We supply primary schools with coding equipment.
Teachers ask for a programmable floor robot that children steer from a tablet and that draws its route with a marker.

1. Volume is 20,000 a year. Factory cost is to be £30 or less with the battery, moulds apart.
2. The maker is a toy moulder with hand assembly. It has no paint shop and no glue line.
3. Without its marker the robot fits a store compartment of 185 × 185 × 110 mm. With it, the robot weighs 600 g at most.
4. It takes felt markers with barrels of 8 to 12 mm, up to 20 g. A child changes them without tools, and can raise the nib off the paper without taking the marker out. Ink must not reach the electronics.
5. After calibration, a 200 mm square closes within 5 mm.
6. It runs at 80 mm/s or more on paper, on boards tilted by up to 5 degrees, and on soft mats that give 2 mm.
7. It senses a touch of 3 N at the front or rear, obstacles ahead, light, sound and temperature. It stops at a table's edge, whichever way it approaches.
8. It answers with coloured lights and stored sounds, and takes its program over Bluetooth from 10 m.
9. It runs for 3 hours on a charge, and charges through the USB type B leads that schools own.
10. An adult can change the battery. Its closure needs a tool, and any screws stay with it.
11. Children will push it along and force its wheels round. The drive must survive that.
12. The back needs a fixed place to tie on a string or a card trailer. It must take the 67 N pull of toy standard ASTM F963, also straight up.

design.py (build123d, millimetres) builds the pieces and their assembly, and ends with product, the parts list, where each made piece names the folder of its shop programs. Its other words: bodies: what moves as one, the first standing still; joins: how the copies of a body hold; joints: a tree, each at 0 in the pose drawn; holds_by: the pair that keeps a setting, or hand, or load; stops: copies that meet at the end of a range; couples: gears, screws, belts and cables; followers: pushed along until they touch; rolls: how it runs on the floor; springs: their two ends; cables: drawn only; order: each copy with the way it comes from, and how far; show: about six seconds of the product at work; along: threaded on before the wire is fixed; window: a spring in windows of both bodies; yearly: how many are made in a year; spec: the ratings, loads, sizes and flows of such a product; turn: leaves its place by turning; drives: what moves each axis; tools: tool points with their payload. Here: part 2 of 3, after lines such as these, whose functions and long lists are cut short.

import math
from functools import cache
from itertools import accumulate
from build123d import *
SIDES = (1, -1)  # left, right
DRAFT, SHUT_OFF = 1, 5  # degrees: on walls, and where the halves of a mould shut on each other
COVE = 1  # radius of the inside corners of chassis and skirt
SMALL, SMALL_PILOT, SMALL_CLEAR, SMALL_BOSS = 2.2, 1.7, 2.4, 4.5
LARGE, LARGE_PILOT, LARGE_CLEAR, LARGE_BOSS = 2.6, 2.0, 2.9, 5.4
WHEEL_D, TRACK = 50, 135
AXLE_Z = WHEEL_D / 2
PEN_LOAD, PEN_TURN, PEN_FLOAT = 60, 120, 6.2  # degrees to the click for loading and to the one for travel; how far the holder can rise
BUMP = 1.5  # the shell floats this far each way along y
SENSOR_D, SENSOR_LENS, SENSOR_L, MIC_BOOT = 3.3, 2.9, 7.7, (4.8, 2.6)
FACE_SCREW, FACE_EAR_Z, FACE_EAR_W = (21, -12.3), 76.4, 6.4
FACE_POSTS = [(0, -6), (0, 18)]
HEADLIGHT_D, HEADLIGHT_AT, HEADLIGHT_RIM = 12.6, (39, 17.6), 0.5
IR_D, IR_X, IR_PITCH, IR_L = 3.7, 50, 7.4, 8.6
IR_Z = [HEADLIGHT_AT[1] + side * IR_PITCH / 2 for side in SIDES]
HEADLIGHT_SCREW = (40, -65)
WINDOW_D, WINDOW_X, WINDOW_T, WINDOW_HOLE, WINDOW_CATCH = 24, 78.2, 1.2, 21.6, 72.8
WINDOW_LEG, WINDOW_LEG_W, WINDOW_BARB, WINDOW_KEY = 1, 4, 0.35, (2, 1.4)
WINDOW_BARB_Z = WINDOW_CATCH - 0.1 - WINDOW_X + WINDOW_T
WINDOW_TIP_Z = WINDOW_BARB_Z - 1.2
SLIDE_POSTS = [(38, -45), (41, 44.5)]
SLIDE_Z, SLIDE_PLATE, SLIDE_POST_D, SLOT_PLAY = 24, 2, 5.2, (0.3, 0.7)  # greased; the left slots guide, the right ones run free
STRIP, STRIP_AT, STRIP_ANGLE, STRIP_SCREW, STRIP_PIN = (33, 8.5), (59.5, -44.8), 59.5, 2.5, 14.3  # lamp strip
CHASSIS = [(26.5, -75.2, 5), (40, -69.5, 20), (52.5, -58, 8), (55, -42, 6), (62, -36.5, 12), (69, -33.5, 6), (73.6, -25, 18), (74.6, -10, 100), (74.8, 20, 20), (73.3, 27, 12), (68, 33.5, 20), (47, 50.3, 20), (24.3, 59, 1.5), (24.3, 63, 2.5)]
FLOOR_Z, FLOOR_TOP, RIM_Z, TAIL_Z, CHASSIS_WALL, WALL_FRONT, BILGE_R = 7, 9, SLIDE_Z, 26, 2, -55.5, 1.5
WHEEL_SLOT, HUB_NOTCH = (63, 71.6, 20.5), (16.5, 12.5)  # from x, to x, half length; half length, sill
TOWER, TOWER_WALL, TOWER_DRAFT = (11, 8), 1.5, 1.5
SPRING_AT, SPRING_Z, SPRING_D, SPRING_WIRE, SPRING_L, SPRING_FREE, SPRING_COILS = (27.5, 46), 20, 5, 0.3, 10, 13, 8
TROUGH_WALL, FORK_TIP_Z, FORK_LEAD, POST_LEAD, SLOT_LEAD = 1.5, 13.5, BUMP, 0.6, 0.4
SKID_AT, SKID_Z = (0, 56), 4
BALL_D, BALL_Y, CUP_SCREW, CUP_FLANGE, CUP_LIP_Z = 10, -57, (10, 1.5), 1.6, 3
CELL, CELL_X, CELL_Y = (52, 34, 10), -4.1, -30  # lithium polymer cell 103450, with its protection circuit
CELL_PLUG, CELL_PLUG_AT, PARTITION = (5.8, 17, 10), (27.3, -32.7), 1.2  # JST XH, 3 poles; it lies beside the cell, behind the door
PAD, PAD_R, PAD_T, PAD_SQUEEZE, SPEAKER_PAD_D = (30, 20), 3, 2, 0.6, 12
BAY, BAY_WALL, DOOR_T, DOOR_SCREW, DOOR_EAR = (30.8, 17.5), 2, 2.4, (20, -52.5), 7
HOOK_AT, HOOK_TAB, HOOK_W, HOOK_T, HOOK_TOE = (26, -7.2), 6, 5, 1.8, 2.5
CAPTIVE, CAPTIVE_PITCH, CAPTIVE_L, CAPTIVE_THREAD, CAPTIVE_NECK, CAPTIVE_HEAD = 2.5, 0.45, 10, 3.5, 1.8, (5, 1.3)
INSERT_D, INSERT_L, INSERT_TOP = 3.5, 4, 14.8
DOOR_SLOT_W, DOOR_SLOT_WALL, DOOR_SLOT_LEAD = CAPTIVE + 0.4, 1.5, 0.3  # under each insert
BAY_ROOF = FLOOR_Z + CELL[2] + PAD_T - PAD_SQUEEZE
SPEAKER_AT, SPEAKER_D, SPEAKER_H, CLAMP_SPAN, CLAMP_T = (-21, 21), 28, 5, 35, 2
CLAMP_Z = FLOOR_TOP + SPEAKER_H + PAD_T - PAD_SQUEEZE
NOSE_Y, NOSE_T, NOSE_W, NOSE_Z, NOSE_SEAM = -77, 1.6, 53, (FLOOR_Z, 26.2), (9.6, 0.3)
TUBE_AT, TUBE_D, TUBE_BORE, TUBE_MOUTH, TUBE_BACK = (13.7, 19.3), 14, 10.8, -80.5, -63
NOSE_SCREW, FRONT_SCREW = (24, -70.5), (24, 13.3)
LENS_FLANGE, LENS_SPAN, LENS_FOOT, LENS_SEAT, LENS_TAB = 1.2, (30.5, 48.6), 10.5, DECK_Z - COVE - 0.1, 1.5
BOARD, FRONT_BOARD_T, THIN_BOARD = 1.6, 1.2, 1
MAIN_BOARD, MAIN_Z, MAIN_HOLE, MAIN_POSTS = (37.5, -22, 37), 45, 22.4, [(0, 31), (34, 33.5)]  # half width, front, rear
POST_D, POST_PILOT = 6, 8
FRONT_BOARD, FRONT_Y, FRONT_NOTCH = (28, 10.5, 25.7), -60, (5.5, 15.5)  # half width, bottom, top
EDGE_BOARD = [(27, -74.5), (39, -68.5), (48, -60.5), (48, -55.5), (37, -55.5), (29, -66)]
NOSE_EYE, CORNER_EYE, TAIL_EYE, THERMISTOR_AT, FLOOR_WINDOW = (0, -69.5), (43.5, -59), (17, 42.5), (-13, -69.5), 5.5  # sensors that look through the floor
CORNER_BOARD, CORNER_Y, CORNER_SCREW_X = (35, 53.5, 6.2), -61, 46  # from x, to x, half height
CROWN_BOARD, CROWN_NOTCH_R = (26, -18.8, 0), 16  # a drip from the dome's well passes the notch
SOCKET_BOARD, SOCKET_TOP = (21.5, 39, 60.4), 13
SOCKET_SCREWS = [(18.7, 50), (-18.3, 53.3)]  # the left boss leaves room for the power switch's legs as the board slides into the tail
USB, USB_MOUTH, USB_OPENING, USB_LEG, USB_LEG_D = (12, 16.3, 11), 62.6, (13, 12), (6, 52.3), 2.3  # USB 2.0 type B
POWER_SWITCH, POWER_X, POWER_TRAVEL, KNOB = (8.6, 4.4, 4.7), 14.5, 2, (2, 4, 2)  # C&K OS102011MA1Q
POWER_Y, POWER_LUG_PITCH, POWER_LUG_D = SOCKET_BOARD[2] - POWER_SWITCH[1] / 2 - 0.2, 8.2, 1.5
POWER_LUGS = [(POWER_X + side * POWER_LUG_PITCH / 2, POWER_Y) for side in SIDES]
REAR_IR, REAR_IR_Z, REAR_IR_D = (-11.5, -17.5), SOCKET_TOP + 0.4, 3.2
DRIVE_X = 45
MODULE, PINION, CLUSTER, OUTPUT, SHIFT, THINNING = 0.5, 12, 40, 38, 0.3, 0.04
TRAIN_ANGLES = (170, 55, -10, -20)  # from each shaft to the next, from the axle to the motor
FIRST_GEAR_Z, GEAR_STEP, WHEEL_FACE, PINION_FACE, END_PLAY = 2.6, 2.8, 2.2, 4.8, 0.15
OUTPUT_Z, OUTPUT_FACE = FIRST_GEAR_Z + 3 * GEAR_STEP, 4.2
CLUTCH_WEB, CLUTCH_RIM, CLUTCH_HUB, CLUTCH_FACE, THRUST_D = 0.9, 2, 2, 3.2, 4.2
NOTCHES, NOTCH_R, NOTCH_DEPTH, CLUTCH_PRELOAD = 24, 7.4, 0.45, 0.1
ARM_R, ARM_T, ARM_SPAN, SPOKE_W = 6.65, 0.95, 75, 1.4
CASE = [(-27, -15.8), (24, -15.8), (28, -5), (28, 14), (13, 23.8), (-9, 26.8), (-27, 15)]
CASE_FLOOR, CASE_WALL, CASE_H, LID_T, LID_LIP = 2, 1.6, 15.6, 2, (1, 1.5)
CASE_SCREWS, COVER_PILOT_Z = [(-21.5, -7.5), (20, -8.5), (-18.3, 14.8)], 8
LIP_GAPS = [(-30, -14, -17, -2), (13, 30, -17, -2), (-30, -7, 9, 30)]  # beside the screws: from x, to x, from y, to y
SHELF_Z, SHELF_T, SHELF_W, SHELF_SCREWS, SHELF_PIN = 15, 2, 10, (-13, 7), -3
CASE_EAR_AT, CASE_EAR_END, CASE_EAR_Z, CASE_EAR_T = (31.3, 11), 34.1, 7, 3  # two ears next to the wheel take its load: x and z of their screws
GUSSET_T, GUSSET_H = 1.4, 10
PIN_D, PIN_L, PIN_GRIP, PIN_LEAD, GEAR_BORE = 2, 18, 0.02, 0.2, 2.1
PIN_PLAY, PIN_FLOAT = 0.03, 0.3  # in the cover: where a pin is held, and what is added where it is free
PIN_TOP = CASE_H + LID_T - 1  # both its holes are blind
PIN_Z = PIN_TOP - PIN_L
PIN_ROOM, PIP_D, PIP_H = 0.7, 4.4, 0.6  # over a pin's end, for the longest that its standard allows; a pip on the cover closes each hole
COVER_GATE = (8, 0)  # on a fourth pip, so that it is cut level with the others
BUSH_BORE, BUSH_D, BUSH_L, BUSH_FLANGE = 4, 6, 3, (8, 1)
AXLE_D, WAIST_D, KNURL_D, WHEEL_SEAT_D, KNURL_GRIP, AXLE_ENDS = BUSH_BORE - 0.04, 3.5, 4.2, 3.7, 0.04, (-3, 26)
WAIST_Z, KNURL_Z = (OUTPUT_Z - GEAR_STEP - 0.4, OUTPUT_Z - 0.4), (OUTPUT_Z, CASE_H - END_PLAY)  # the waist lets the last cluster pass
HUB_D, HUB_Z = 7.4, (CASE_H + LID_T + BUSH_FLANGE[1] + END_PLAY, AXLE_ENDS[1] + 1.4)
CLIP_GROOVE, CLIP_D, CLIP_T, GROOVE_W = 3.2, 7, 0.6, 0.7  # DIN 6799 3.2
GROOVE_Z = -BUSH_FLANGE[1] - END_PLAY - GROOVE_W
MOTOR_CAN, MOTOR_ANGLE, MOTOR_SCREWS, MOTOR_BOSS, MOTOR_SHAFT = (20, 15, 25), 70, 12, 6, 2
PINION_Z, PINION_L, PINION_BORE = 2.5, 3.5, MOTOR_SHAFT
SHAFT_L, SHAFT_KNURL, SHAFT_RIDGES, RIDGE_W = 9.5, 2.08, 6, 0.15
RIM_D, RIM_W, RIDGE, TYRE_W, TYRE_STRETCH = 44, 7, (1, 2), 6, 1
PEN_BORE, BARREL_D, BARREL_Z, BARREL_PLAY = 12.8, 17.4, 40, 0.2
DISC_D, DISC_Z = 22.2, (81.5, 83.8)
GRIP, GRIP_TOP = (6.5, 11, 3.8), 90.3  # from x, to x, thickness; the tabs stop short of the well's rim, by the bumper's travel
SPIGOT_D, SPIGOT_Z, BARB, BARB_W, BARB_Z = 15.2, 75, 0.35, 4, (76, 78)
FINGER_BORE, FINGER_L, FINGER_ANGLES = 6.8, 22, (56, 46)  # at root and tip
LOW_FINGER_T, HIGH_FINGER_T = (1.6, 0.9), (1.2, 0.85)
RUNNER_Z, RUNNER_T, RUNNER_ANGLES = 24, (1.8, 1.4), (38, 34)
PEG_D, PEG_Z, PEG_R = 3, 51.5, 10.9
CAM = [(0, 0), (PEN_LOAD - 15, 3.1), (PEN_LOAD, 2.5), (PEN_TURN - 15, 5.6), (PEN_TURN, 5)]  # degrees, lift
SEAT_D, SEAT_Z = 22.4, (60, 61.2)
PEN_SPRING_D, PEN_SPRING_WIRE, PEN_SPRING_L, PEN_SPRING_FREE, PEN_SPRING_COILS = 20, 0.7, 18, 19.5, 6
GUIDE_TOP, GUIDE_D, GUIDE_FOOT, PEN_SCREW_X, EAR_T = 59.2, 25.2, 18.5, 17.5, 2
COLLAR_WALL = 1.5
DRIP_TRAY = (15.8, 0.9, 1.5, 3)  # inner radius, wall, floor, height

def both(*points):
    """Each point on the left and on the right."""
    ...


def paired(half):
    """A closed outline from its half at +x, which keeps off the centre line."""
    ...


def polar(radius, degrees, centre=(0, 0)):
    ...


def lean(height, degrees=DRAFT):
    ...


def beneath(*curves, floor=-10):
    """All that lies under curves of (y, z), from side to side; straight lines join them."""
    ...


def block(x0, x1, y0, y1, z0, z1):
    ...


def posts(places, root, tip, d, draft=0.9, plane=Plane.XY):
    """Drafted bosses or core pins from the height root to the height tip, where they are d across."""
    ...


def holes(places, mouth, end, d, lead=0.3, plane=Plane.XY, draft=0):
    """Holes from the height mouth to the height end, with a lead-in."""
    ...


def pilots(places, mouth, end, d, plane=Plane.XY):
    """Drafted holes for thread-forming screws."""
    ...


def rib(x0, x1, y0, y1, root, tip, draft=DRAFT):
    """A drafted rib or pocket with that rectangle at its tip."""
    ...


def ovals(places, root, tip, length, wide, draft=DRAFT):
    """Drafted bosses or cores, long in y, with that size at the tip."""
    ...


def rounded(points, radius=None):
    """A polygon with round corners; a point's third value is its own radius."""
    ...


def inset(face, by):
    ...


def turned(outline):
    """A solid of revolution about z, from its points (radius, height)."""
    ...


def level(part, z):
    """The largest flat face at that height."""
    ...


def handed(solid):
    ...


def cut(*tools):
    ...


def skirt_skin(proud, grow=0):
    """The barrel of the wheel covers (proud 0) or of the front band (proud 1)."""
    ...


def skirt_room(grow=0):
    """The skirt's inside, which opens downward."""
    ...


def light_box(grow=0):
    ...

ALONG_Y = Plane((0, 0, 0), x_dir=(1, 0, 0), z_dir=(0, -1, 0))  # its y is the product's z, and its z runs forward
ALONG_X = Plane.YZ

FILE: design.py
@cache
def make_left_lamp_lens():
    """The headlight on its flange, which goes in from behind and carries the corner board."""
    (screw_x, screw_y), boss = HEADLIGHT_SCREW, [(CORNER_SCREW_X, HEADLIGHT_AT[1])]
    with BuildPart() as lamp:
        add(posts([HEADLIGHT_AT], 62, 84, HEADLIGHT_D - 0.7, plane=ALONG_Y))
        add(skirt_skin(1, -0.3), mode=Mode.INTERSECT)
        fillet(lamp.faces().sort_by(Axis.Y)[0].edges(), HEADLIGHT_RIM + 0.2)
    with BuildPart() as part:
        add(block(*LENS_SPAN, -90, -58, LENS_FOOT, LENS_SEAT + 0.1))
        add(skirt_room(-0.03), mode=Mode.INTERSECT)
        add(lamp.part)
        cut(skirt_room(-LENS_FLANGE - 0.03))
        cut(posts([HEADLIGHT_AT], 62, 84, HEADLIGHT_D - 4, plane=ALONG_Y)[0] & skirt_skin(1, -2))
        add(ALONG_Y.location * rib(screw_x - 3.4, screw_x + 3.4, LENS_SEAT - LENS_TAB + 0.05, LENS_SEAT - 0.05, 80, -screw_y - 2.4, 0.9) & skirt_room(-LENS_FLANGE / 2))
        add(posts(boss, 72, -CORNER_Y, SMALL_BOSS, 0.6, ALONG_Y)[0] & skirt_room(-LENS_FLANGE / 2))
        cut(block(screw_x - SMALL_CLEAR / 2, screw_x + SMALL_CLEAR / 2, screw_y - SMALL_CLEAR / 2, -58, 20, 30))
        cut(pilots(boss, -CORNER_Y, -CORNER_Y + 6.1, SMALL_PILOT, ALONG_Y), posts([(IR_X, z) for z in IR_Z], 60, 72, SENSOR_D + 1, 0, ALONG_Y))
    return part.part


def make_right_lamp_lens():
    with BuildPart() as part:
        add(mirror(make_left_lamp_lens(), Plane.YZ, mode=Mode.PRIVATE))
    return part.part


def make_hub_window():
    """Its inner face lies at z = 0; two legs snap behind ribs of the skirt, and two keys keep them there."""
    outer, catch = WINDOW_HOLE / 2 - 0.1, WINDOW_BARB_Z
    tip, barb = WINDOW_TIP_Z, WINDOW_HOLE / 2 + WINDOW_BARB
    leg = [(outer - WINDOW_LEG, 0), (outer, 0), (outer, catch), (barb, catch), (barb, catch - 0.2), (outer - 0.2, tip), (outer - WINDOW_LEG + 0.06, tip)]
    with BuildPart() as part:
        Cylinder(WINDOW_D / 2, WINDOW_T, align=(Align.CENTER, Align.CENTER, Align.MIN))
        fillet(part.edges().group_by(Axis.Z)[-1], 0.4)
        add(turned(leg) & block(-20, 20, -WINDOW_LEG_W / 2, WINDOW_LEG_W / 2, -10, 0))
        add([rib(-WINDOW_KEY[0] / 2, WINDOW_KEY[0] / 2, way * (outer - 0.4), way * (WINDOW_D / 2 - 0.3), 0, -WINDOW_KEY[1]) for way in SIDES])
    return part.part


# ---- The chassis and what it carries

PEN_SCREWS = both((PEN_SCREW_X, 0))
CUP_SCREWS, DOOR_SCREWS = both((CUP_SCREW[0], BALL_Y + CUP_SCREW[1])), both(DOOR_SCREW)
HOOKS = [(x + HOOK_TAB / 2, y) for x, y in both(HOOK_AT)]  # the root of each toe; both point to the left
DOOR_SLIDE = HOOK_TOE + 0.2
CLAMP_SCREWS = [(SPEAKER_AT[0] + side * CLAMP_SPAN / 2, SPEAKER_AT[1]) for side in SIDES]
SEAT_X = DRIVE_X - SHELF_W / 2
SHELF_SEATS = [(side * SEAT_X, side * y) for side in SIDES for y in SHELF_SCREWS]
EAR_SEATS = both(*((DRIVE_X + CASE_EAR_AT[1], way * CASE_EAR_AT[0]) for way in SIDES))
SEAT_SCREWS = SHELF_SEATS + EAR_SEATS
SEAT_PINS = [(side * SEAT_X, side * SHELF_PIN) for side in SIDES]
LEAD_SLOT = (CELL_PLUG_AT[0] - 3.1, CELL_PLUG_AT[0] + 3.1, CELL_Y + BAY[1] - CELL_PLUG[2] - 0.5, CELL_Y + BAY[1] - 0.3)  # a JST XH plug passes it


def spring_trough(x, y):
    """The spring lies between its slotted end walls, on a rib. The slots flare, to lead the shell's fork in."""
    half, long, top, bed = SPRING_D / 2 + 0.3, SPRING_L / 2, SPRING_Z + SPRING_D / 2, SPRING_Z - SPRING_D / 2
    foot = lean(SPRING_Z - FLOOR_TOP)
    with BuildPart() as trough:
        add(rib(x - half - TROUGH_WALL, x + half + TROUGH_WALL, y - long - TROUGH_WALL, y + long + TROUGH_WALL, FLOOR_TOP, top))
        cut(rib(x - half + foot, x + half - foot, y - long + foot, y + long - foot, top, FLOOR_TOP))
        with BuildSketch(ALONG_Y.offset(-y)):
            with Locations((x, 0)):
                Polygon(*paired([(1.1, FORK_TIP_Z - 0.5), (1.25, top - 1.3), (2.3, top)]), align=None)
        extrude(amount=SPRING_L, both=True, mode=Mode.SUBTRACT)
        add(rib(x - half - 0.5, x + half + 0.5, y - 0.8, y + 0.8, FLOOR_TOP, bed))
    return trough.part


def plug_nest():
    """A partition stops the cell, and three ribs under the bay's roof keep its plug. The lead passes the partition's front end."""
    (wide, long, high), (x, y) = CELL_PLUG, CELL_PLUG_AT
    face = CELL_X + CELL[0] / 2 + 0.7
    ends = [rib(face + 0.5, BAY[0] + 0.5, y + way * (long / 2 + 0.3), y + way * (long / 2 + 1.3), BAY_ROOF, FLOOR_Z + high - 2.5) for way in SIDES]
    return [rib(face, face + PARTITION, y - long / 2 - 0.5, CELL_Y + BAY[1] + 0.5, BAY_ROOF, FLOOR_Z + 0.2, 0.6), rib(x - 0.6, x + 0.6, y - 5, y + 5, BAY_ROOF, FLOOR_Z + high + 0.3), *ends]


def door_slots(root, tip, draft=DRAFT):
    """The threads of the undone screws stand above the door, and pass along these slots as it slides off its hooks."""
    slot = Rot(0, 0, 90) * ovals([(0, 0)], root, tip, DOOR_SLOT_W + DOOR_SLIDE, DOOR_SLOT_W, draft)[0]
    return [Pos(x - DOOR_SLIDE / 2, y) * slot for x, y in DOOR_SCREWS]


def tail_openings():
    """For the socket, the switch's knob and the rear infrared pair."""
    (wide, high), middle, knob = USB_OPENING, SOCKET_TOP + USB[2] / 2, SOCKET_TOP + POWER_SWITCH[2] / 2
    slot = KNOB[0] / 2 + POWER_TRAVEL / 2 + 0.4
    y0, y1 = SOCKET_BOARD[2] - 0.3, 66
    return [
        block(-wide / 2, wide / 2, y0, y1, middle - high / 2, middle + high / 2),
        block(POWER_X - slot, POWER_X + slot, y0, y1, knob - KNOB[2] / 2 - 0.4, knob + KNOB[2] / 2 + 0.4),
        *posts([(x, REAR_IR_Z) for x in REAR_IR], -y1, -y0, REAR_IR_D, 0, ALONG_Y),
    ]


def under_rim():
    """All under the wall's upper edge, seen from the side. It is cut away at the nose and at the hubs, and stands higher at the tail."""
    (half, sill), tail, step = HUB_NOTCH, SOCKET_BOARD[2] - 0.5, lambda low, high=RIM_Z: lean(high - low, SHUT_OFF)
    hub = [(-half - step(sill), RIM_Z), (-half, sill), (half, sill), (half + step(sill), RIM_Z)]
    edge = [(-90, FLOOR_TOP), (WALL_FRONT, FLOOR_TOP), (WALL_FRONT + step(FLOOR_TOP), RIM_Z), *hub, (tail - step(TAIL_Z), RIM_Z), (tail, TAIL_Z), (90, TAIL_Z)]
    return beneath(*zip(edge, edge[1:]))


def bay(wall, foot):
    """The cell's bay from the height foot up, with a wall of that thickness."""
    with BuildPart() as room:
        add(rib(-BAY[0] - wall, BAY[0] + wall, CELL_Y - BAY[1] - wall, CELL_Y + BAY[1] + wall, foot, BAY_ROOF + wall))
        fillet(room.edges().group_by(Axis.Z)[-1], COVE + wall)
    return room.part


def coved(wall):
    """A wall that stands on the floor, with a round foot."""
    box = wall.bounding_box()
    floor = block(box.min.X - 3, box.max.X + 3, box.min.Y - 3, box.max.Y + 3, FLOOR_Z, FLOOR_TOP)
    with BuildPart() as footed:
        add([floor, wall])
        fillet(level(footed, FLOOR_TOP).inner_wires()[0].edges(), COVE)
        cut(floor)
    return footed.part


def make_chassis():
    outline = rounded(paired(CHASSIS)).moved(Pos(0, 0, TAIL_Z))
    inside = inset(inset(outline, CHASSIS_WALL + BILGE_R), -BILGE_R)
    slides, board_posts = both(*SLIDE_POSTS), PEN_SCREWS + MAIN_POSTS
    insert_foot, hood = INSERT_TOP - INSERT_L, DOOR_SLOT_W / 2 + DOOR_SLOT_WALL
    with BuildPart() as part:
        extrude(outline, TAIL_Z - FLOOR_Z, dir=(0, 0, -1), taper=DRAFT)
        fillet(part.edges().group_by(Axis.Z)[0], BILGE_R)
        hull = part.part
        extrude(inside, TAIL_Z - FLOOR_TOP, dir=(0, 0, -1), taper=DRAFT, mode=Mode.SUBTRACT)
        fillet(level(part, FLOOR_TOP).edges(), COVE)
        add(under_rim(), mode=Mode.INTERSECT)
        add([coved(wall) & hull for wall in (bay(BAY_WALL, FLOOR_TOP), *ovals(slides, FLOOR_TOP, SLIDE_Z, TOWER[0] + 2 * TOWER_WALL, TOWER[1] + 2 * TOWER_WALL, TOWER_DRAFT))])
        add([spring_trough(*at) for at in both(SPRING_AT)] + posts([SPEAKER_AT], FLOOR_TOP, FLOOR_TOP + 2, SPEAKER_D + 3.2) + posts([(0, BALL_Y)], FLOOR_TOP, BALL_D + 1.8, 7, 30))
        cut(holes([SPEAKER_AT], FLOOR_TOP + 2, FLOOR_TOP, SPEAKER_D + 0.4))
        add([rib(x - SHELF_W / 2 + 0.5, x + SHELF_W / 2 - 0.5, y - 0.6, y + 0.6, FLOOR_TOP, SHELF_Z) for x, y in SEAT_SCREWS])
        add(
            posts(board_posts, FLOOR_TOP, MAIN_Z, POST_D)
            + posts(SEAT_SCREWS, FLOOR_TOP, SHELF_Z, LARGE_BOSS)
            + posts(SEAT_PINS, FLOOR_TOP, SHELF_Z, 3.6)
            + posts(SEAT_PINS, SHELF_Z, SHELF_Z + SHELF_T, 2.2, 2)
            + posts(CUP_SCREWS, FLOOR_TOP, FLOOR_Z + 6.8, SMALL_BOSS)
            + posts(DOOR_SCREWS, FLOOR_TOP, INSERT_TOP, 2 * INSERT_D)
            + [rib(x - DOOR_SLIDE - hood, x, y - hood, CELL_Y - BAY[1] - BAY_WALL, FLOOR_TOP, insert_foot + DOOR_SLOT_WALL) for x, y in DOOR_SCREWS]
            + posts(CLAMP_SCREWS, FLOOR_TOP, CLAMP_Z, SMALL_BOSS)
            + posts(SOCKET_SCREWS, FLOOR_TOP, SOCKET_TOP - BOARD, SMALL_BOSS)
            + posts(SOCKET_SCREWS, FLOOR_Z, 4.8, SMALL_BOSS, 5)
            + posts([SKID_AT], FLOOR_Z, SKID_Z, 6, 15)
        )
        fillet(part.edges().group_by(Axis.Z)[0], 1.5)
        cut(
            bay(0, FLOOR_Z),
            ovals(slides, FLOOR_Z, SLIDE_Z - SLIDE_PLATE, *TOWER, TOWER_DRAFT),
            posts(board_posts, FLOOR_Z, MAIN_Z - POST_PILOT, POST_D - 2.8),
            posts([SKID_AT], FLOOR_TOP, SKID_Z + 1.8, 2.4, 8),
            Pos(0, BALL_Y, BALL_D / 2 - 0.1) * Solid.make_sphere(BALL_D / 2 + 0.12),
            handed(block(WHEEL_SLOT[0], WHEEL_SLOT[1], -WHEEL_SLOT[2], WHEEL_SLOT[2], FLOOR_Z, FLOOR_TOP + COVE)),
            posts([NOSE_EYE, THERMISTOR_AT, *both(CORNER_EYE, TAIL_EYE)], FLOOR_Z, FLOOR_TOP, FLOOR_WINDOW, 3),
            [block(x - HOOK_T - DOOR_SLIDE - 0.3, x + toe, y - HOOK_W / 2 - 0.2, y + HOOK_W / 2 + 0.2, z, FLOOR_TOP + COVE) for x, y in HOOKS for toe, z in ((0.1, FLOOR_Z), (HOOK_TOE + 0.3, FLOOR_TOP))],
            tail_openings(),
        )
        add(plug_nest())
        with BuildSketch(Plane.XY.offset(FLOOR_Z)):
            with Locations(SPEAKER_AT):
                for k in range(-3, 4):
                    with Locations((3 * k, 0)):
                        SlotOverall(2 * math.sqrt(11**2 - (3 * k) ** 2), 1.4, rotation=90)
        extrude(amount=FLOOR_TOP - FLOOR_Z, mode=Mode.SUBTRACT)
        cut(
            block(*LEAD_SLOT, BAY_ROOF - COVE, BAY_ROOF + BAY_WALL),
            *[ovals(slides[k::2], SLIDE_Z - SLIDE_PLATE, SLIDE_Z, SLIDE_POST_D + 2 * BUMP, SLIDE_POST_D + play, 0) for k, play in enumerate(SLOT_PLAY)],
            *[ovals(slides[k::2], SLIDE_Z, SLIDE_Z - SLOT_LEAD, SLIDE_POST_D + 2 * BUMP, SLIDE_POST_D + play, 45) for k, play in enumerate(SLOT_PLAY)],
            holes([(0, 0)], FLOOR_TOP, FLOOR_Z, GUIDE_FOOT + 0.4) + posts([(0, 0)], FLOOR_TOP + COVE, FLOOR_TOP, GUIDE_FOOT + 1, 0),
            pilots(board_posts, MAIN_Z, MAIN_Z - POST_PILOT, LARGE_PILOT),
            pilots(SEAT_SCREWS, SHELF_Z, FLOOR_Z + 1.3, LARGE_PILOT),
            pilots(CUP_SCREWS, FLOOR_Z, FLOOR_Z + 5.7, SMALL_PILOT),
            door_slots(FLOOR_Z, insert_foot) + door_slots(FLOOR_Z, FLOOR_Z + DOOR_SLOT_LEAD, 45),
            holes(DOOR_SCREWS, INSERT_TOP, insert_foot, INSERT_D, 0),
            pilots(CLAMP_SCREWS, CLAMP_Z, FLOOR_TOP, SMALL_PILOT),
            pilots(SOCKET_SCREWS, SOCKET_TOP - BOARD, 5.9, SMALL_PILOT),
            holes(both(NOSE_SCREW), FLOOR_Z, FLOOR_TOP, SMALL_CLEAR, 0),
        )
    return part.part


NOSE_FOOT = FLOOR_TOP + THIN_BOARD
NOSE_BLOCK_TOP = 2 * FRONT_SCREW[1] - NOSE_FOOT


def nose_pilots():
    return holes(both(NOSE_SCREW), NOSE_FOOT - 0.05, NOSE_BLOCK_TOP + 0.1, SMALL_PILOT) + posts(both(NOSE_SCREW), NOSE_FOOT - 1, NOSE_FOOT - 0.05, SMALL_PILOT + 0.6, 0)

def make_nose_panel():
    back, (x, y) = NOSE_Y + NOSE_T, NOSE_SCREW
    with BuildPart() as part:
        with BuildSketch(ALONG_Y.offset(-back)):
            with Locations((0, sum(NOSE_Z) / 2)):
                RectangleRounded(NOSE_W, NOSE_Z[1] - NOSE_Z[0], 1.5)
        extrude(amount=NOSE_T)
        add(posts(both(TUBE_AT), -NOSE_Y, -TUBE_MOUTH, TUBE_D - 0.3, 1, ALONG_Y) + posts(both(TUBE_AT), -back, -TUBE_BACK, TUBE_BORE + 2.2, plane=ALONG_Y))
        cut(posts(both(TUBE_AT), -TUBE_MOUTH, -TUBE_BACK, TUBE_BORE - 0.4, 0.85, ALONG_Y))
        fillet(part.edges().group_by(Axis.Y)[0], 0.4)
        cut(block(-NOSE_W, NOSE_W, NOSE_Y, NOSE_Y + NOSE_SEAM[1], NOSE_SEAM[0], NOSE_SEAM[0] + NOSE_SEAM[1]))
        add([ALONG_Y.location * rib(side * x - SMALL_BOSS / 2 - 0.05, side * x + SMALL_BOSS / 2 + 0.05, NOSE_FOOT + 0.05, NOSE_BLOCK_TOP, -back, -y - 3.2, 0.8) for side in SIDES])
        add(posts(both(FRONT_SCREW), -y - 3.2, -FRONT_Y, SMALL_BOSS - 0.1, 0.55, ALONG_Y))
        cut(nose_pilots(), pilots(both(FRONT_SCREW), -FRONT_Y, -FRONT_Y + 6.2, SMALL_PILOT, ALONG_Y))
    return part.part


def make_ball_cup():
    """Its flange's top lies at z = 0."""
    seat, middle, lip = BALL_D / 2 + 0.12, BALL_D / 2 - FLOOR_Z, CUP_LIP_Z - FLOOR_Z
    with BuildPart() as part:
        with BuildSketch():
            with Locations((0, CUP_SCREW[1])):
                SlotCenterToCenter(2 * CUP_SCREW[0], 6)
            Circle(seat + 1.8)
        extrude(amount=-CUP_FLANGE)
        add(posts([(0, 0)], -CUP_FLANGE, lip, 2 * seat + 2, 12))
        cut(posts([(0, 0)], 0, middle, 2 * seat, 1))
        with Locations((0, 0, middle)):
            Sphere(seat, mode=Mode.SUBTRACT)
        cut(holes([(0, 0)], lip, middle, BALL_D - 0.5, 0), holes(both(CUP_SCREW), -CUP_FLANGE, 0, SMALL_CLEAR, 0))
    return part.part


def make_battery_door(hole=CAPTIVE):
    """Its inner face lies at z = 0, and is flat under the cell. It slides to the left until two hooks lie on the chassis' floor, so it fits one way only.
    The screws are driven through its two tapped holes, and then hang in them by their necks."""
    seat = FLOOR_TOP - FLOOR_Z + 0.05
    hook = [(-HOOK_T, 0), (0, 0), (0, seat), (HOOK_TOE - 1, seat), (HOOK_TOE, seat + 0.4), (HOOK_TOE, seat + HOOK_T), (0.1 - HOOK_T, seat + HOOK_T)]
    with BuildPart() as part:
        with BuildSketch():
            with Locations((0, CELL_Y)):
                RectangleRounded(2 * (BAY[0] + BAY_WALL), 2 * (BAY[1] + BAY_WALL), 2)
            with Locations(*[(x, y + 2) for x, y in DOOR_SCREWS]):
                SlotCenterToCenter(4, DOOR_EAR, rotation=90)
            with Locations(*[(x, y - 2) for x, y in both(HOOK_AT)]):
                RectangleRounded(HOOK_TAB, HOOK_W + 6, 0.8)
        extrude(amount=-DOOR_T)
        chamfer(part.edges().group_by(Axis.Z)[0], 0.5)
        for x, y in HOOKS:
            with BuildSketch(ALONG_Y.offset(-y)):
                with Locations((x, 0)):
                    Polygon(*hook, align=None)
            extrude(amount=HOOK_W / 2, both=True)
            cut([rib(x - HOOK_T - 1, x + HOOK_TOE + 1, y + way * HOOK_W / 2, y + way * HOOK_W, seat + HOOK_T, 0) for way in SIDES])
        cut(holes(DOOR_SCREWS, -DOOR_T, 0, hole, 0))
    return part.part


def make_cell_pad():
    with BuildPart() as part:
        with BuildSketch():
            RectangleRounded(*PAD, PAD_R)
        extrude(amount=PAD_T)
    return part.part


def make_speaker_pad():
    with BuildPart() as part:
        with BuildSketch():
            Circle(SPEAKER_PAD_D / 2)
        extrude(amount=PAD_T)
    return part.part


def make_speaker_clamp():
    with BuildPart() as part:
        with BuildSketch():
            SlotCenterToCenter(CLAMP_SPAN, 6)
            Circle(SPEAKER_PAD_D / 2 + 0.5)
            with Locations(*both((CLAMP_SPAN / 2, 0))):
                Circle(SMALL_CLEAR / 2, mode=Mode.SUBTRACT)
        extrude(amount=CLAMP_T)
    return part.part


def make_bumper_spring():
    return coil(SPRING_D, SPRING_WIRE, SPRING_L)


# ---- The wheel drive

MESHES = [(OUTPUT, PINION), *[(CLUSTER, PINION)] * 3]  # from the axle to the motor
RATIO = math.prod(wheel / pinion for wheel, pinion in MESHES)


def train():
    """Centre and turn of each shaft, from the axle to the motor, with every tooth in a gap."""
    shafts = [((0, 0), 0)]
    for (wheel, pinion), heading in zip(MESHES, TRAIN_ANGLES):
        centre, turn = shafts[-1]
        shafts.append((polar(MODULE * (wheel + pinion) / 2, heading, centre), (heading + 180 - (180 - wheel * (heading - turn)) / pinion) % (360 / pinion)))
    return shafts


SHAFTS = train()
MOTOR_AT = SHAFTS[-1][0]
CLUSTERS = [(at, turn, FIRST_GEAR_Z + k * GEAR_STEP) for k, (at, turn) in enumerate(SHAFTS[3:0:-1])]  # from the motor on
GEAR_ENDS = [(at, z - hub, z + WHEEL_FACE + face) for (at, _, z), hub, face in zip(CLUSTERS, (0, CLUTCH_HUB, 0), (PINION_FACE, CLUTCH_FACE, PINION_FACE))]
MOTOR_HOLES = [polar(side * MOTOR_SCREWS / 2, MOTOR_ANGLE, MOTOR_AT) for side in SIDES]


def gear_outline(teeth, shift):
    """Involute teeth at 20 degrees; the first points along +x."""
    pressure, pitch = math.radians(20), MODULE * teeth / 2
    base, root, tip = pitch * math.cos(pressure), pitch - MODULE * (1.25 - shift), pitch + MODULE * (1 + shift)
    involute = lambda r: math.tan(math.acos(base / max(r, base))) - math.acos(base / max(r, base))
    half = lambda r: math.degrees((MODULE * (math.pi / 2 + 2 * shift * math.tan(pressure)) - THINNING) / (2 * pitch) + involute(pitch) - involute(r))
    radii, step, edges = [base + (tip - base) * share for share in (0, 0.15, 0.5, 1)], 360 / teeth, []
    for k in range(teeth):
        at = lambda r, side, ahead=0: Vector(*polar(r, (k + ahead) * step + side * half(r)))
        edges += [
            Edge.make_line(at(root, -1), at(base, -1)),
            Edge.make_spline([at(r, -1) for r in radii]),
            Edge.make_three_point_arc(at(tip, -1), at(tip, 0), at(tip, 1)),
            Edge.make_spline([at(r, 1) for r in radii[::-1]]),
            Edge.make_line(at(base, 1), at(root, 1)),
            Edge.make_three_point_arc(at(root, 1), at(root, 0, 0.5), at(root, -1, 1)),
        ]
    return Face(Wire(edges))


def make_motor_pinion():
    with BuildPart() as part:
        extrude(gear_outline(PINION, SHIFT), PINION_L)
        cut(holes([(0, 0)], PINION_L, 0, PINION_BORE, 0))
    return part.part


def make_cluster_gear():
    with BuildPart() as part:
        extrude(gear_outline(CLUSTER, -SHIFT), WHEEL_FACE)
        extrude(gear_outline(PINION, SHIFT).moved(Pos(0, 0, WHEEL_FACE)), PINION_FACE)
        cut(holes([(0, 0)], 0, WHEEL_FACE + PINION_FACE, GEAR_BORE))
    return part.part


def make_clutch_wheel():
    """The middle cluster is a slip clutch. Its wheel has a ring of notches; the rim is low, so that its gates pass under the next cluster."""
    with BuildPart() as part:
        extrude(gear_outline(CLUSTER, -SHIFT), CLUTCH_RIM)
        add(posts([(0, 0)], 0, -CLUTCH_HUB, THRUST_D, 0))
        with BuildSketch(Plane.XY.offset(CLUTCH_WEB)):
            Polygon(*[polar(NOTCH_R + NOTCH_DEPTH * (1 - k % 2), 180 * k / NOTCHES) for k in range(2 * NOTCHES)], align=None)
        extrude(amount=WHEEL_FACE, mode=Mode.SUBTRACT)
        cut(holes([(0, 0)], -CLUTCH_HUB, CLUTCH_WEB, GEAR_BORE))
    return part.part


def make_clutch_pinion():
    """Four spring arms press their teeth into the wheel's notches, without play. Greased, they ratchet at 22 N mm, where the stalled motor gives 18;
    a wheel that is forced round meets 0.29 N m at most, which is 44 MPa in the output gear's teeth."""
    tip, half = NOTCH_R + NOTCH_DEPTH + CLUTCH_PRELOAD, 6
    shoulder, inner = tip - NOTCH_DEPTH * half * NOTCHES / 180, ARM_R - ARM_T / 2
    tooth = [(inner, -half), (shoulder, -half), (tip, 0), (shoulder, half), (inner, half)]
    with BuildPart() as part:
        with BuildSketch(Plane.XY.offset(CLUTCH_WEB)):
            Circle(ARM_R + ARM_T / 2)
            Circle(inner, mode=Mode.SUBTRACT)
            Polygon((0, 0), polar(9, ARM_SPAN), polar(9, 180 - ARM_SPAN), align=None, mode=Mode.SUBTRACT)
            Polygon(*[polar(r, ARM_SPAN + turn) for r, turn in tooth], align=None)
            Rectangle(2 * ARM_R, SPOKE_W)
            Circle(MODULE * (PINION / 2 + 1 + SHIFT) + 0.1)
            split(bisect_by=Plane.YZ)
            split(bisect_by=Plane.XZ, keep=Keep.BOTTOM)
            mirror(about=Plane.YZ)
            mirror(about=Plane.XZ)
        extrude(amount=WHEEL_FACE - CLUTCH_WEB)
        extrude(gear_outline(PINION, SHIFT).moved(Pos(0, 0, WHEEL_FACE)), CLUTCH_FACE)
        cut(holes([(0, 0)], CLUTCH_WEB, WHEEL_FACE + CLUTCH_FACE, GEAR_BORE))
    return part.part


def make_output_gear():
    long = KNURL_Z[1] - KNURL_Z[0]
    with BuildPart() as part:
        extrude(gear_outline(OUTPUT, -SHIFT), OUTPUT_FACE)
        cut(turned([(HUB_D / 2, OUTPUT_FACE), (HUB_D / 2 + 0.1, WHEEL_FACE), (NOTCH_R - 0.5, WHEEL_FACE), (NOTCH_R - 0.4, OUTPUT_FACE)]))
        add(posts([(0, 0)], OUTPUT_FACE, long, HUB_D, 0))
        cut(holes([(0, 0)], long, 0, KNURL_D - KNURL_GRIP))
    return part.part


def make_axle():
    # Straight knurls drive the output gear and the wheel. Their crests rise 0.1, and bite 0.12; the seats are drawn plain
    r, waist, gear, wheel, groove = (d / 2 for d in (AXLE_D, WAIST_D, KNURL_D, WHEEL_SEAT_D, CLIP_GROOVE))
    start, end = AXLE_ENDS
    with BuildPart() as part:
        with BuildSketch(Plane.XZ):
            Polygon(
                (0, start), (r - 0.3, start), (r, start + 0.3), (r, GROOVE_Z), (groove, GROOVE_Z), (groove, GROOVE_Z + GROOVE_W), (r, GROOVE_Z + GROOVE_W),
                (r, WAIST_Z[0] - 1), (waist, WAIST_Z[0]), (waist, WAIST_Z[1]), (gear, KNURL_Z[0]), (gear, KNURL_Z[1] - 0.3), (r, KNURL_Z[1]),
                (r, HUB_Z[0]), (wheel, HUB_Z[0] + 0.3), (wheel, end - 0.3), (wheel - 0.3, end), (0, end),
                align=None,
            )
        revolve(axis=Axis.Z)
    return part.part


SHELF_Y = SHELF_Z - AXLE_Z
SHELF_PLANE = Plane((0, SHELF_Y, -SHELF_W / 2), x_dir=(1, 0, 0), z_dir=(0, 1, 0))


def shelf_holes():
    return [pin for x, d in (*((x, LARGE_CLEAR) for x in SHELF_SCREWS), (SHELF_PIN, 2.45)) for pin in posts([(x, 0)], -1, SHELF_T + 0.2, d, 0, SHELF_PLANE)]


def ear_hole(side):
    return posts([(side * CASE_EAR_AT[0], -SHELF_W / 2 - CASE_EAR_AT[1])], -1, CASE_EAR_T + 0.2, LARGE_CLEAR, 0, SHELF_PLANE)


def make_gear_case():
    rim, pins = rounded(CASE, 5).moved(Pos(0, 0, CASE_H)), [at for at, _, _ in CLUSTERS]
    with BuildPart() as part:
        extrude(rim, CASE_H, dir=(0, 0, -1), taper=DRAFT)
        fillet(part.edges().group_by(Axis.Z)[0], 1.5 * CASE_WALL)
        add(rib(-CASE_EAR_END, CASE_EAR_END, SHELF_Y + 0.04, SHELF_Y + CASE_EAR_T - 0.04, CASE_H, CASE_EAR_Z, 0.55))
        with BuildSketch(Plane.XY.offset(CASE_H)):
            foot = SHELF_Y + CASE_EAR_T
            Polygon(*paired([(CASE_EAR_END, foot - 1), (CASE_EAR_END, foot + 1), (-CASE[0][0] - 1, foot + GUSSET_H)]), align=None)
        extrude(amount=-GUSSET_T)
        extrude(inset(rim, CASE_WALL), CASE_H - CASE_FLOOR, dir=(0, 0, -1), taper=DRAFT, mode=Mode.SUBTRACT)
        fillet(level(part, CASE_FLOOR).edges(), CASE_WALL / 2)
        add([post for at, z, _ in GEAR_ENDS for post in posts([at], CASE_FLOOR, z - END_PLAY, THRUST_D)] + posts(pins, 0, PIN_Z - 0.9, 4.4))
        add(rib(SHELF_SCREWS[0] - 3.6, SHELF_SCREWS[1] + 3.6, SHELF_Y + 0.06, SHELF_Y + SHELF_T - 0.06, 0, -SHELF_W, 0.55))
        for x in (SHELF_PIN - 4.5, SHELF_PIN + 4.5):
            add(rib(x - 0.55, x + 0.55, SHELF_Y + 1, SHELF_Y + 6.5, 0, -SHELF_W + 1, 0.6) - Pos(0, SHELF_Y + 6.5, 0) * Rot(-27, 0, 0) * block(-20, 20, 0, 9, -20, 5))
        cut(
            [pin for at, z, _ in GEAR_ENDS for pin in holes([at], z - END_PLAY, PIN_Z, PIN_D - PIN_GRIP, PIN_LEAD)],
            holes([(0, 0)], 0, CASE_FLOOR, BUSH_D - 0.08),
            holes([MOTOR_AT], 0, CASE_FLOOR, MOTOR_BOSS + 0.1),
            holes(MOTOR_HOLES, 0, CASE_FLOOR, 2.2, 0),
            holes(CASE_SCREWS, 0, CASE_FLOOR, SMALL_CLEAR, 0),
            shelf_holes(),
            *map(ear_hole, SIDES),
        )
    return part.part


def make_gear_cover():
    """Its lip enters the case, and hands the wheel's load on to it. The last cluster's pin has a close hole, the clutch's a slot that points
    at that hole, and the first cluster's, which bears little and stands firm in the case, a wide hole."""
    top, rim = CASE_H + LID_T, rounded(CASE, 5).moved(Pos(0, 0, CASE_H))
    (first, clutch, final), close, floor = [(at, z + END_PLAY) for at, _, z in GEAR_ENDS], PIN_D + PIN_PLAY, PIN_TOP + PIN_ROOM
    with BuildPart() as part:
        extrude(inset(rim, CASE_WALL + 0.03), LID_LIP[1], dir=(0, 0, -1), taper=3)
        extrude(inset(rim, CASE_WALL + LID_LIP[0] + 0.1), LID_LIP[1], dir=(0, 0, -1), taper=-DRAFT, mode=Mode.SUBTRACT)
        cut([block(*gap, CASE_FLOOR, CASE_H) for gap in LIP_GAPS])
        extrude(rim, LID_T, dir=(0, 0, 1), taper=DRAFT)
        fillet(part.edges().group_by(Axis.Z)[-1], 0.8)
        add([post for at, _, z in GEAR_ENDS for post in posts([at], CASE_H, z + END_PLAY, THRUST_D)] + posts(CASE_SCREWS, CASE_H, CASE_FLOOR, SMALL_BOSS - 0.1))
        add(posts([at for at, _, _ in GEAR_ENDS] + [COVER_GATE], top, top + PIP_H, PIP_D))
        cut(
            [pin for (at, mouth), d in ((final, close), (first, close + PIN_FLOAT)) for pin in holes([at], mouth, floor, d, PIN_LEAD)],
            [Pos(*clutch[0]) * Rot(0, 0, TRAIN_ANGLES[1] - 90) * ovals([(0, 0)], clutch[1], end, close + PIN_FLOAT, close, draft)[0] for end, draft in ((floor, 0), (clutch[1] + PIN_LEAD, 45))],
            holes([(0, 0)], top, CASE_H, BUSH_D - 0.08),
            pilots(CASE_SCREWS, CASE_FLOOR, COVER_PILOT_Z, SMALL_PILOT),
            posts(CASE_SCREWS, top, COVER_PILOT_Z, SMALL_PILOT + 0.5),
        )
    return part.part


WHEEL_Z = TRACK / 2 - DRIVE_X


def make_wheel():
    """Its middle plane lies at z = 0, and +z looks outward. It is pressed onto the axle's knurl, as far as the floor of its hub."""
    r, half, (high, wide), web, hub = RIM_D / 2, RIM_W / 2, RIDGE, 1.1, HUB_D / 2
    inner, outer = (z - WHEEL_Z for z in HUB_Z)
    rim = [(r - 1.8, web), (r - 1.7, half), (r - 0.4, half), (r - 0.04, half - 0.5), (r, wide / 2), (r + high, wide / 2 - 0.2)]
    with BuildPart() as part:
        with BuildSketch(Plane.XZ):
            Polygon((0, outer), (hub - 0.5, outer), (hub - 0.1, outer - 0.4), (hub, web), *rim, *((x, -z) for x, z in rim[::-1]), (hub, -web), (hub - 0.1, inner), (0, inner), align=None)
            Polygon((5, web), (5.1, half - 0.5), (6.1, half - 0.5), (6.2, web), align=None)
        revolve(axis=Axis.Z)
        studs = [polar(9.4, 90 + 120 * k) for k in range(3)]
        add(posts(studs, web, half - 0.8, 4.2, 2) + [Rot(0, 0, 60 * k) * rib(2.8, r - 1.2, -0.5, 0.5, -web, -half + 0.5) for k in range(6)])
        cut(holes(studs, half, -web, 2, 0))
        cut(holes([(0, 0)], inner, AXLE_ENDS[1] - WHEEL_Z, WHEEL_SEAT_D - KNURL_GRIP))
    return part.part


def make_tyre():
    """It is stretched over the wheel's ridge. Its inside is drawn as moulded, so it overlaps the rim"""
    r, half, (high, wide) = (RIM_D - TYRE_STRETCH) / 2, TYRE_W / 2, RIDGE
    with BuildPart() as part:
        with BuildSketch(Plane.XZ):
            with BuildLine():
                shoulder = WHEEL_D / 2 - 0.5
                inside = [(shoulder, half), (r + 0.04, half), (r, wide / 2 + 0.1), (r + high + 0.1, wide / 2 - 0.2)]
                Polyline(*inside, *((x, -z) for x, z in inside[::-1]))
                ThreePointArc((shoulder, -half), (WHEEL_D / 2, 0), (shoulder, half))
            make_face()
        revolve(axis=Axis.Z)
    return part.part


# ---- The pen holder
# The marker is pushed down to the paper with the tabs at their first click. Turned back across, the holder stands on the nib, 2.5 clear
# of its cams, and follows the floor 2.5 down and 3.7 up; spring and weights press the nib with 0.4 to 0.5 N. The second click lifts it 2.5.

FLANGE_Z = MAIN_Z + BOARD
GUIDE_BORE = BARREL_D + BARREL_PLAY
PEG_ANGLE = math.degrees(math.asin(PEG_D / (BARREL_D + 1)))
COLLAR_STOP, COLLAR_ROOF = SEAT_Z[1] + PEN_FLOAT, SEAT_Z[1] + PEN_SPRING_L
THROAT = PEN_BORE / 2 - 0.15
FINGER_STATIONS = [k / 4 for k in range(5)]


def cam_lift(heading):
    """The cam eases from one of its stations to the next."""
    for (a, low), (b, high) in zip(CAM, CAM[1:]):
        if heading <= b:
            return low + (high - low) * (1 - math.cos(math.pi * max(heading - a, 0) / (b - a))) / 2
    return CAM[-1][1]


def cam_tracks():
    """The room over two opposite cams; it widens upward."""
    inner, outer, top, steps, wires = BARREL_D / 2 - 0.5, PEG_R + 0.3, GUIDE_TOP + 0.5, 28, []
    for k in range(steps + 1):
        heading = (PEN_TURN + 2 * PEG_ANGLE) * k / steps - PEG_ANGLE
        foot = PEG_Z - PEG_D / 2 + cam_lift(heading)
        wider = lean(top - foot)
        ahead = wider * (2 * k / steps - 1)
        wires.append(Rot(0, 0, heading) * Wire.make_polygon([(inner, 0, foot), (outer, 0, foot), (outer + wider, ahead, top), (inner - wider, ahead, top)]))
    return [Rot(0, 0, turn) * Solid.make_loft(wires) for turn in (0, 180)]


def pen_ears(z, d):
    with BuildPart() as ears:
        with BuildSketch(Plane.XY.offset(z)):
            SlotCenterToCenter(2 * PEN_SCREW_X, 7)
            Circle(d / 2)
            with Locations(*PEN_SCREWS):
                Circle(LARGE_CLEAR / 2, mode=Mode.SUBTRACT)
        extrude(amount=EAR_T, taper=2)
    return ears.part


def make_pen_guide():
    """A closed tube down to the floor. Its neck guides the sleeve's runners, and the sleeve's pegs ride on two cams in its head"""
    foot, neck, bore = FLOOR_Z + 0.2, RUNNER_Z - 0.5, GUIDE_BORE / 2
    mouth = bore + lean(GUIDE_TOP - neck, 0.6)
    with BuildPart() as part:
        add(pen_ears(FLANGE_Z, GUIDE_D + 2 * COLLAR_WALL + 0.6))
        add(turned([(0, foot), (GUIDE_FOOT / 2 - 0.3, foot), (GUIDE_FOOT / 2, foot + 0.4), (bore + 1.4, neck), (MAIN_HOLE / 2 - 0.4, FLANGE_Z), (0, FLANGE_Z)]))
        add(posts([(0, 0)], FLANGE_Z + EAR_T, GUIDE_TOP, GUIDE_D))
        cut(turned([(0, foot), (GUIDE_FOOT / 2 - 1.6, foot), (bore, neck), (mouth, GUIDE_TOP - 0.5), (mouth + 0.4, GUIDE_TOP), (0, GUIDE_TOP)]))
        cut(cam_tracks())
    return part.part


def make_pen_collar():
    """Its roof guides the sleeve and seats the spring; its shoulder ends the sleeve's rise"""
    foot, wall, top = FLANGE_Z + EAR_T, COLLAR_WALL, COLLAR_ROOF + COLLAR_WALL
    wide, narrow = GUIDE_D + 0.2, PEN_SPRING_D + 0.8
    with BuildPart() as part:
        add(pen_ears(foot, wide + 2 * wall + 1))
        add(posts([(0, 0)], foot + EAR_T, COLLAR_STOP + wall, wide + 2 * wall))
        fillet(part.edges().group_by(Axis.Z)[-1], 1)
        add(posts([(0, 0)], COLLAR_STOP + wall, top, narrow + 2 * wall))
        fillet(part.edges().group_by(Axis.Z)[-1], 0.6)
        cut(posts([(0, 0)], foot, COLLAR_STOP, wide - 0.2), posts([(0, 0)], COLLAR_STOP, COLLAR_ROOF, narrow), holes([(0, 0)], COLLAR_ROOF, top, GUIDE_BORE))
    return part.part


def make_drip_tray():
    """It is stretched over the collar's neck, which widens downward, and rests on the shoulder. It is drawn as moulded, so it overlaps the neck"""
    bore, (inner, wall, floor, high) = PEN_SPRING_D / 2 + 0.4 + COLLAR_WALL, DRIP_TRAY
    with BuildPart() as part:
        add(turned([(bore, 0), (inner + wall - 0.05, 0), (inner + wall, high), (inner, high), (inner - 0.03, floor), (bore, floor)]))
    return part.part


def sector(inner, outer, span, z):
    """A piece of a ring at the height z, whose middle looks toward +y."""
    near, far = ([(*polar(r, 90 + k * span / 2), z) for k in (-1, 0, 1)] for r in (inner, outer))
    return Wire([Edge.make_three_point_arc(*near), Edge.make_line(near[-1], far[-1]), Edge.make_three_point_arc(*far[::-1]), Edge.make_line(far[0], near[0])])


def finger_line(share, root):
    """Inner radius and height of a finger, from its root (0) to its tip (1). It bows outward, so that only the tip touches a marker."""
    return THROAT - (THROAT - FINGER_BORE / 2) * share * (0.15 + 0.85 * share), root - FINGER_L * share


def fingers(root, thickness):
    """Three springy fingers that hang from the height root. They centre a barrel of 8 to 12, each with 0.4 to 2.6 N"""
    sections = []
    for share in FINGER_STATIONS:
        (radius, z), (thick, span) = finger_line(share, root), (a + (b - a) * share for a, b in (thickness, FINGER_ANGLES))
        sections.append(sector(radius, radius + thick, span, z))
    return [Rot(0, 0, 120 * k) * Solid.make_loft(sections, True) for k in range(3)]


def make_pen_sleeve():
    """It carries the lower fingers, and slides in the guide on three runners between them"""
    r, top, socket = BARREL_D / 2, DISC_Z[0], SPIGOT_D / 2 + 0.03
    runner = Solid.make_loft([sector(r - thick, r + 1, span, z) for thick, span, z in zip(RUNNER_T, RUNNER_ANGLES, (BARREL_Z, RUNNER_Z))], True)
    outside = [(r - 0.3, RUNNER_Z), (r, RUNNER_Z + 0.3), (r, SEAT_Z[0]), (SEAT_D / 2, SEAT_Z[0]), (SEAT_D / 2, SEAT_Z[1]), (r, SEAT_Z[1]), (r, top)]
    with BuildPart() as part:
        add([block(-20, 20, -20, 20, BARREL_Z, top), *(Rot(0, 0, 60 + 120 * k) * runner for k in range(3))])
        add(turned([(0, RUNNER_Z), *outside, (0, top)]), mode=Mode.INTERSECT)
        cut(turned([(0, BARREL_Z), (THROAT, BARREL_Z), (socket - 0.3, SPIGOT_Z - FINGER_L - 1), (socket, SPIGOT_Z), (socket, top - 0.3), (socket + 0.3, top), (0, top)]))
        add(fingers(BARREL_Z, LOW_FINGER_T))
        add([peg for side in SIDES for peg in posts([(0, PEG_Z)], side * (r - 1), side * PEG_R, PEG_D, 0, ALONG_X)])
        cut(block(-BARB_W / 2 - 0.05, BARB_W / 2 + 0.05, -r, r, BARB_Z[0] - 0.2, BARB_Z[1] + 0.05))
    return part.part


def make_pen_holder():
    """The disc with its tabs. Its spigot carries the upper fingers, and snaps into two windows of the sleeve."""
    r, (under, top), (inner, outer, thick) = SPIGOT_D / 2, DISC_Z, GRIP
    barb = turned([(r - 0.5, BARB_Z[0]), (r, BARB_Z[0]), (r + BARB, BARB_Z[1] - 0.4), (r + BARB, BARB_Z[1]), (r - 0.5, BARB_Z[1])])
    with BuildPart() as tab:
        add(rib(inner, outer + 1, -thick / 2, thick / 2, top, GRIP_TOP))
        add(posts([(0, 0)], top, GRIP_TOP, 2 * outer - 0.1, 0.6), mode=Mode.INTERSECT)
        fillet([edge for edge in tab.edges() if edge.center().Z > top + 1], 1.1)
    with BuildPart() as part:
        with BuildSketch(Plane.XZ):
            Polygon((THROAT, SPIGOT_Z), (r - 0.1, SPIGOT_Z), (r, SPIGOT_Z + 0.4), (r, under), (DISC_D / 2, under), (DISC_D / 2, top), (PEN_BORE / 2, top), align=None)
        revolve(axis=Axis.Z)
        add(fingers(SPIGOT_Z, HIGH_FINGER_T) + handed(tab.part) + list((barb & block(-BARB_W / 2, BARB_W / 2, -20, 20, 0, top)).solids()))
    return part.part


def coil(d, wire, length):
    with BuildPart() as part:
        with BuildSketch():
            Circle(d / 2)
            Circle(d / 2 - wire, mode=Mode.SUBTRACT)
        extrude(amount=length)
    return part.part


def make_pen_spring():
    return coil(PEN_SPRING_D, PEN_SPRING_WIRE, PEN_SPRING_L)


# ---- Circuit boards, bare


def bare_board(outline, thickness, *drilled):
    """A board from its outline, a face, and its holes: (centres, diameter)."""
    with BuildPart() as part:
        with BuildSketch():
            add(outline)
            for centres, d in drilled:
                with Locations(*centres):
                    Circle(d / 2, mode=Mode.SUBTRACT)
        extrude(amount=thickness)
    return part.part


def oblong(half, low, high, radius=1.5):
    return rounded(paired([(half, low), (half, high)]), radius)


def make_main_board():
    return bare_board(oblong(*MAIN_BOARD, 3), BOARD, (PEN_SCREWS + MAIN_POSTS, LARGE_CLEAR), ([(0, 0)], MAIN_HOLE))


def make_front_board():
    half, low, high = FRONT_BOARD
    outline = rounded(paired([FRONT_NOTCH, (FRONT_NOTCH[0], low), (half, low), (half, high)]), 1)
    return bare_board(outline, FRONT_BOARD_T, (both(FRONT_SCREW), SMALL_CLEAR))


def make_edge_board():
    return bare_board(rounded(paired(EDGE_BOARD), 1.5), THIN_BOARD, (both(NOSE_SCREW), SMALL_CLEAR))


def make_corner_board():
    """One board for both corners: the right one is turned upside down."""
    inner, outer, half = CORNER_BOARD
    return bare_board(rounded([(inner, -half), (outer, -half), (outer, half), (inner, half)], 1), THIN_BOARD, ([(CORNER_SCREW_X, 0)], SMALL_CLEAR))


def make_crown_board():
    return bare_board(oblong(*CROWN_BOARD), BOARD, (both(FACE_SCREW), SMALL_CLEAR), ([(0, 0)], 2 * CROWN_NOTCH_R))


def make_socket_board():
    return bare_board(oblong(*SOCKET_BOARD), BOARD, (SOCKET_SCREWS, SMALL_CLEAR), (both(USB_LEG), USB_LEG_D), (POWER_LUGS, POWER_LUG_D))


def make_face_board():
    return bare_board(light_box(), THIN_BOARD, (FACE_POSTS, SMALL_CLEAR))


def make_lamp_strip():
    return bare_board(oblong(STRIP[0] / 2, -STRIP[1] / 2, STRIP[1] / 2, 1), THIN_BOARD, ([(STRIP_SCREW, 0)], SMALL_CLEAR), ([(STRIP_PIN, 0)], 2))


# ---- Bought parts


def pan_screw(d, length, head, high, point, flange=0):
    with BuildPart() as part:
        with BuildSketch(Plane.XZ) as section:
            tip = (d * 0.1, -length) if point > 1 else (d / 2 - point, -length)
            rim = [(flange / 2, 0), (flange / 2, 0.6), (head / 2, 0.6)] if flange else [(head / 2, 0)]
            Polygon((0, -length), tip, (d / 2, point - length), (d / 2, 0), *rim, (head / 2, high), (0, high), align=None)
            fillet(section.vertices().sort_by_distance((head / 2, high))[0], high * 0.45)
        revolve(axis=Axis.Z)
        with BuildSketch(Plane.XY.offset(high)):
            Rectangle(head * 0.5, 0.5)
            Rectangle(0.5, head * 0.5)
        extrude(amount=-high * 0.6, mode=Mode.SUBTRACT)
    return part.part


def make_small_screw():
    return pan_screw(SMALL, 6.5, 4.2, 1.8, 1.8)


def make_face_screw():
    return pan_screw(SMALL, 8, 4.2, 1.8, 1.8)


def make_long_screw():
    return pan_screw(SMALL, 9.5, 4.2, 1.8, 1.8)


def make_large_screw():
    return pan_screw(LARGE, 8, 4.9, 2.15, 2.1)


def make_pen_screw():
    return pan_screw(LARGE, 12, 4.9, 2.15, 2.1)


def make_slide_screw():
    return pan_screw(LARGE, 6.5, 4.9, 2.15, 2.1, 7.4)


def make_motor_screw():
    return pan_screw(2, 4, 4, 1.6, 0.25)


def make_door_screw():
    """Captive: its neck is thinner than the thread's root."""
    (head, high), r, neck, thread = CAPTIVE_HEAD, CAPTIVE / 2, CAPTIVE_NECK / 2, CAPTIVE_THREAD - CAPTIVE_L
    with BuildPart() as part:
        add(turned([(0, -CAPTIVE_L), (r - 0.3, -CAPTIVE_L), (r, 0.3 - CAPTIVE_L), (r, thread), (neck, thread), (neck, 0), (head / 2, 0), (head / 2, high - 0.4), (head / 2 - 0.4, high), (0, high)]))
        with BuildSketch(Plane.XY.offset(high)):
            Rectangle(head * 0.5, 0.5)
            Rectangle(0.5, head * 0.5)
        extrude(amount=-high * 0.7, mode=Mode.SUBTRACT)
    return part.part


def make_door_insert():
    with BuildPart() as part:
        add(turned([(CAPTIVE / 2, 0), (INSERT_D / 2, 0), (INSERT_D / 2, -INSERT_L), (CAPTIVE / 2, -INSERT_L)]))
    return part.part


def make_gear_pin():
    with BuildPart() as part:
        Cylinder(PIN_D / 2, PIN_L, align=(Align.CENTER, Align.CENTER, Align.MIN))
        chamfer(part.edges().filter_by(GeomType.CIRCLE), 0.2)
    return part.part


def make_bush():
    """The flange bears at z = 0."""
    (flange, thick), long = BUSH_FLANGE, BUSH_L - BUSH_FLANGE[1]
    with BuildPart() as part:
        add(turned([(0, -thick), (flange / 2, -thick), (flange / 2, 0), (BUSH_D / 2, 0), (BUSH_D / 2, long - 0.2), (BUSH_D / 2 - 0.2, long), (0, long)]))
        cut(holes([(0, 0)], -thick, long, BUSH_BORE, 0.15))
    return part.part

def make_axle_clip():
    with BuildPart() as part:
        with BuildSketch():
            Circle(CLIP_D / 2)
            Circle(CLIP_GROOVE / 2, mode=Mode.SUBTRACT)
            Polygon((0, 1.35), (1.1, 1.35), (3.7, 1.8), (3.7, -1.8), (1.1, -1.35), (0, -1.35), align=None, mode=Mode.SUBTRACT)
        extrude(amount=CLIP_T)
    return part.part


def make_ball():
    with BuildPart() as part:
        Sphere(BALL_D / 2)
    return part.part


ENCODER_Z, ENCODER_PLUG = -MOTOR_CAN[2] - 1.6, (7.6, 4.3)  # the plug's distance from the shaft, and its height


def make_motor():
    """Its front face lies at z = 0; the encoder's board and socket sit on its back."""
    wide, flats, _ = MOTOR_CAN
    with BuildPart() as part:
        with BuildSketch():
            Circle(wide / 2)
            Rectangle(wide, flats, mode=Mode.INTERSECT)
        extrude(amount=ENCODER_Z)
        fillet(part.edges().group_by(Axis.Z)[-1], 0.6)
        add([*posts([(0, 0)], 0, 1.6, MOTOR_BOSS, 0), block(ENCODER_PLUG[0] - 1.45, ENCODER_PLUG[0] + 1.45, -4, 4, ENCODER_Z, ENCODER_Z - ENCODER_PLUG[1])])
        cut(holes([(0, 0)], 1.6, ENCODER_Z, MOTOR_SHAFT + 0.06, 0), holes(both((MOTOR_SCREWS / 2, 0)), 0, -3, 2, 0))
    return part.part


def make_motor_rotor():
    """The shaft, with the encoder's magnet and a straight knurl. Its rear end stands on an anvil while the pinion is pressed on."""
    back, r = ENCODER_Z - 0.1, MOTOR_SHAFT / 2
    with BuildPart() as part:
        add(turned([(0, back - 3), (4.5, back - 3), (4.5, back - 0.8), (2, back - 0.8), (2, back), (r, back), (r, SHAFT_L - 0.2), (r - 0.2, SHAFT_L), (0, SHAFT_L)]))
        with BuildSketch(Plane.XY.offset(PINION_Z)):
            with PolarLocations(SHAFT_KNURL / 2 - RIDGE_W / 2, SHAFT_RIDGES):
                Rectangle(RIDGE_W, RIDGE_W)
        extrude(amount=PINION_L)
    return part.part


def make_cell():
    with BuildPart() as part:
        Box(*CELL, align=(Align.CENTER, Align.CENTER, Align.MIN))
        fillet(part.edges().filter_by(Axis.X), 2)
    return part.part


def make_cell_plug():
    """The cell's plug in the in-line socket of the main board's lead."""
    with BuildPart() as part:
        Box(*CELL_PLUG, align=(Align.CENTER, Align.CENTER, Align.MIN))
        chamfer(part.edges().filter_by(Axis.Y), 0.4)
    return part.part


def make_speaker():
    """It speaks toward -z."""
    r = SPEAKER_D / 2
    with BuildPart() as part:
        add(turned([(0, 1), (5, 1.4), (r - 1.5, 0.6), (r - 1.5, 0), (r, 0), (r, 2.2), (r - 2, 2.2), (7.5, 3.2), (7.5, SPEAKER_H), (0, SPEAKER_H)]))
    return part.part
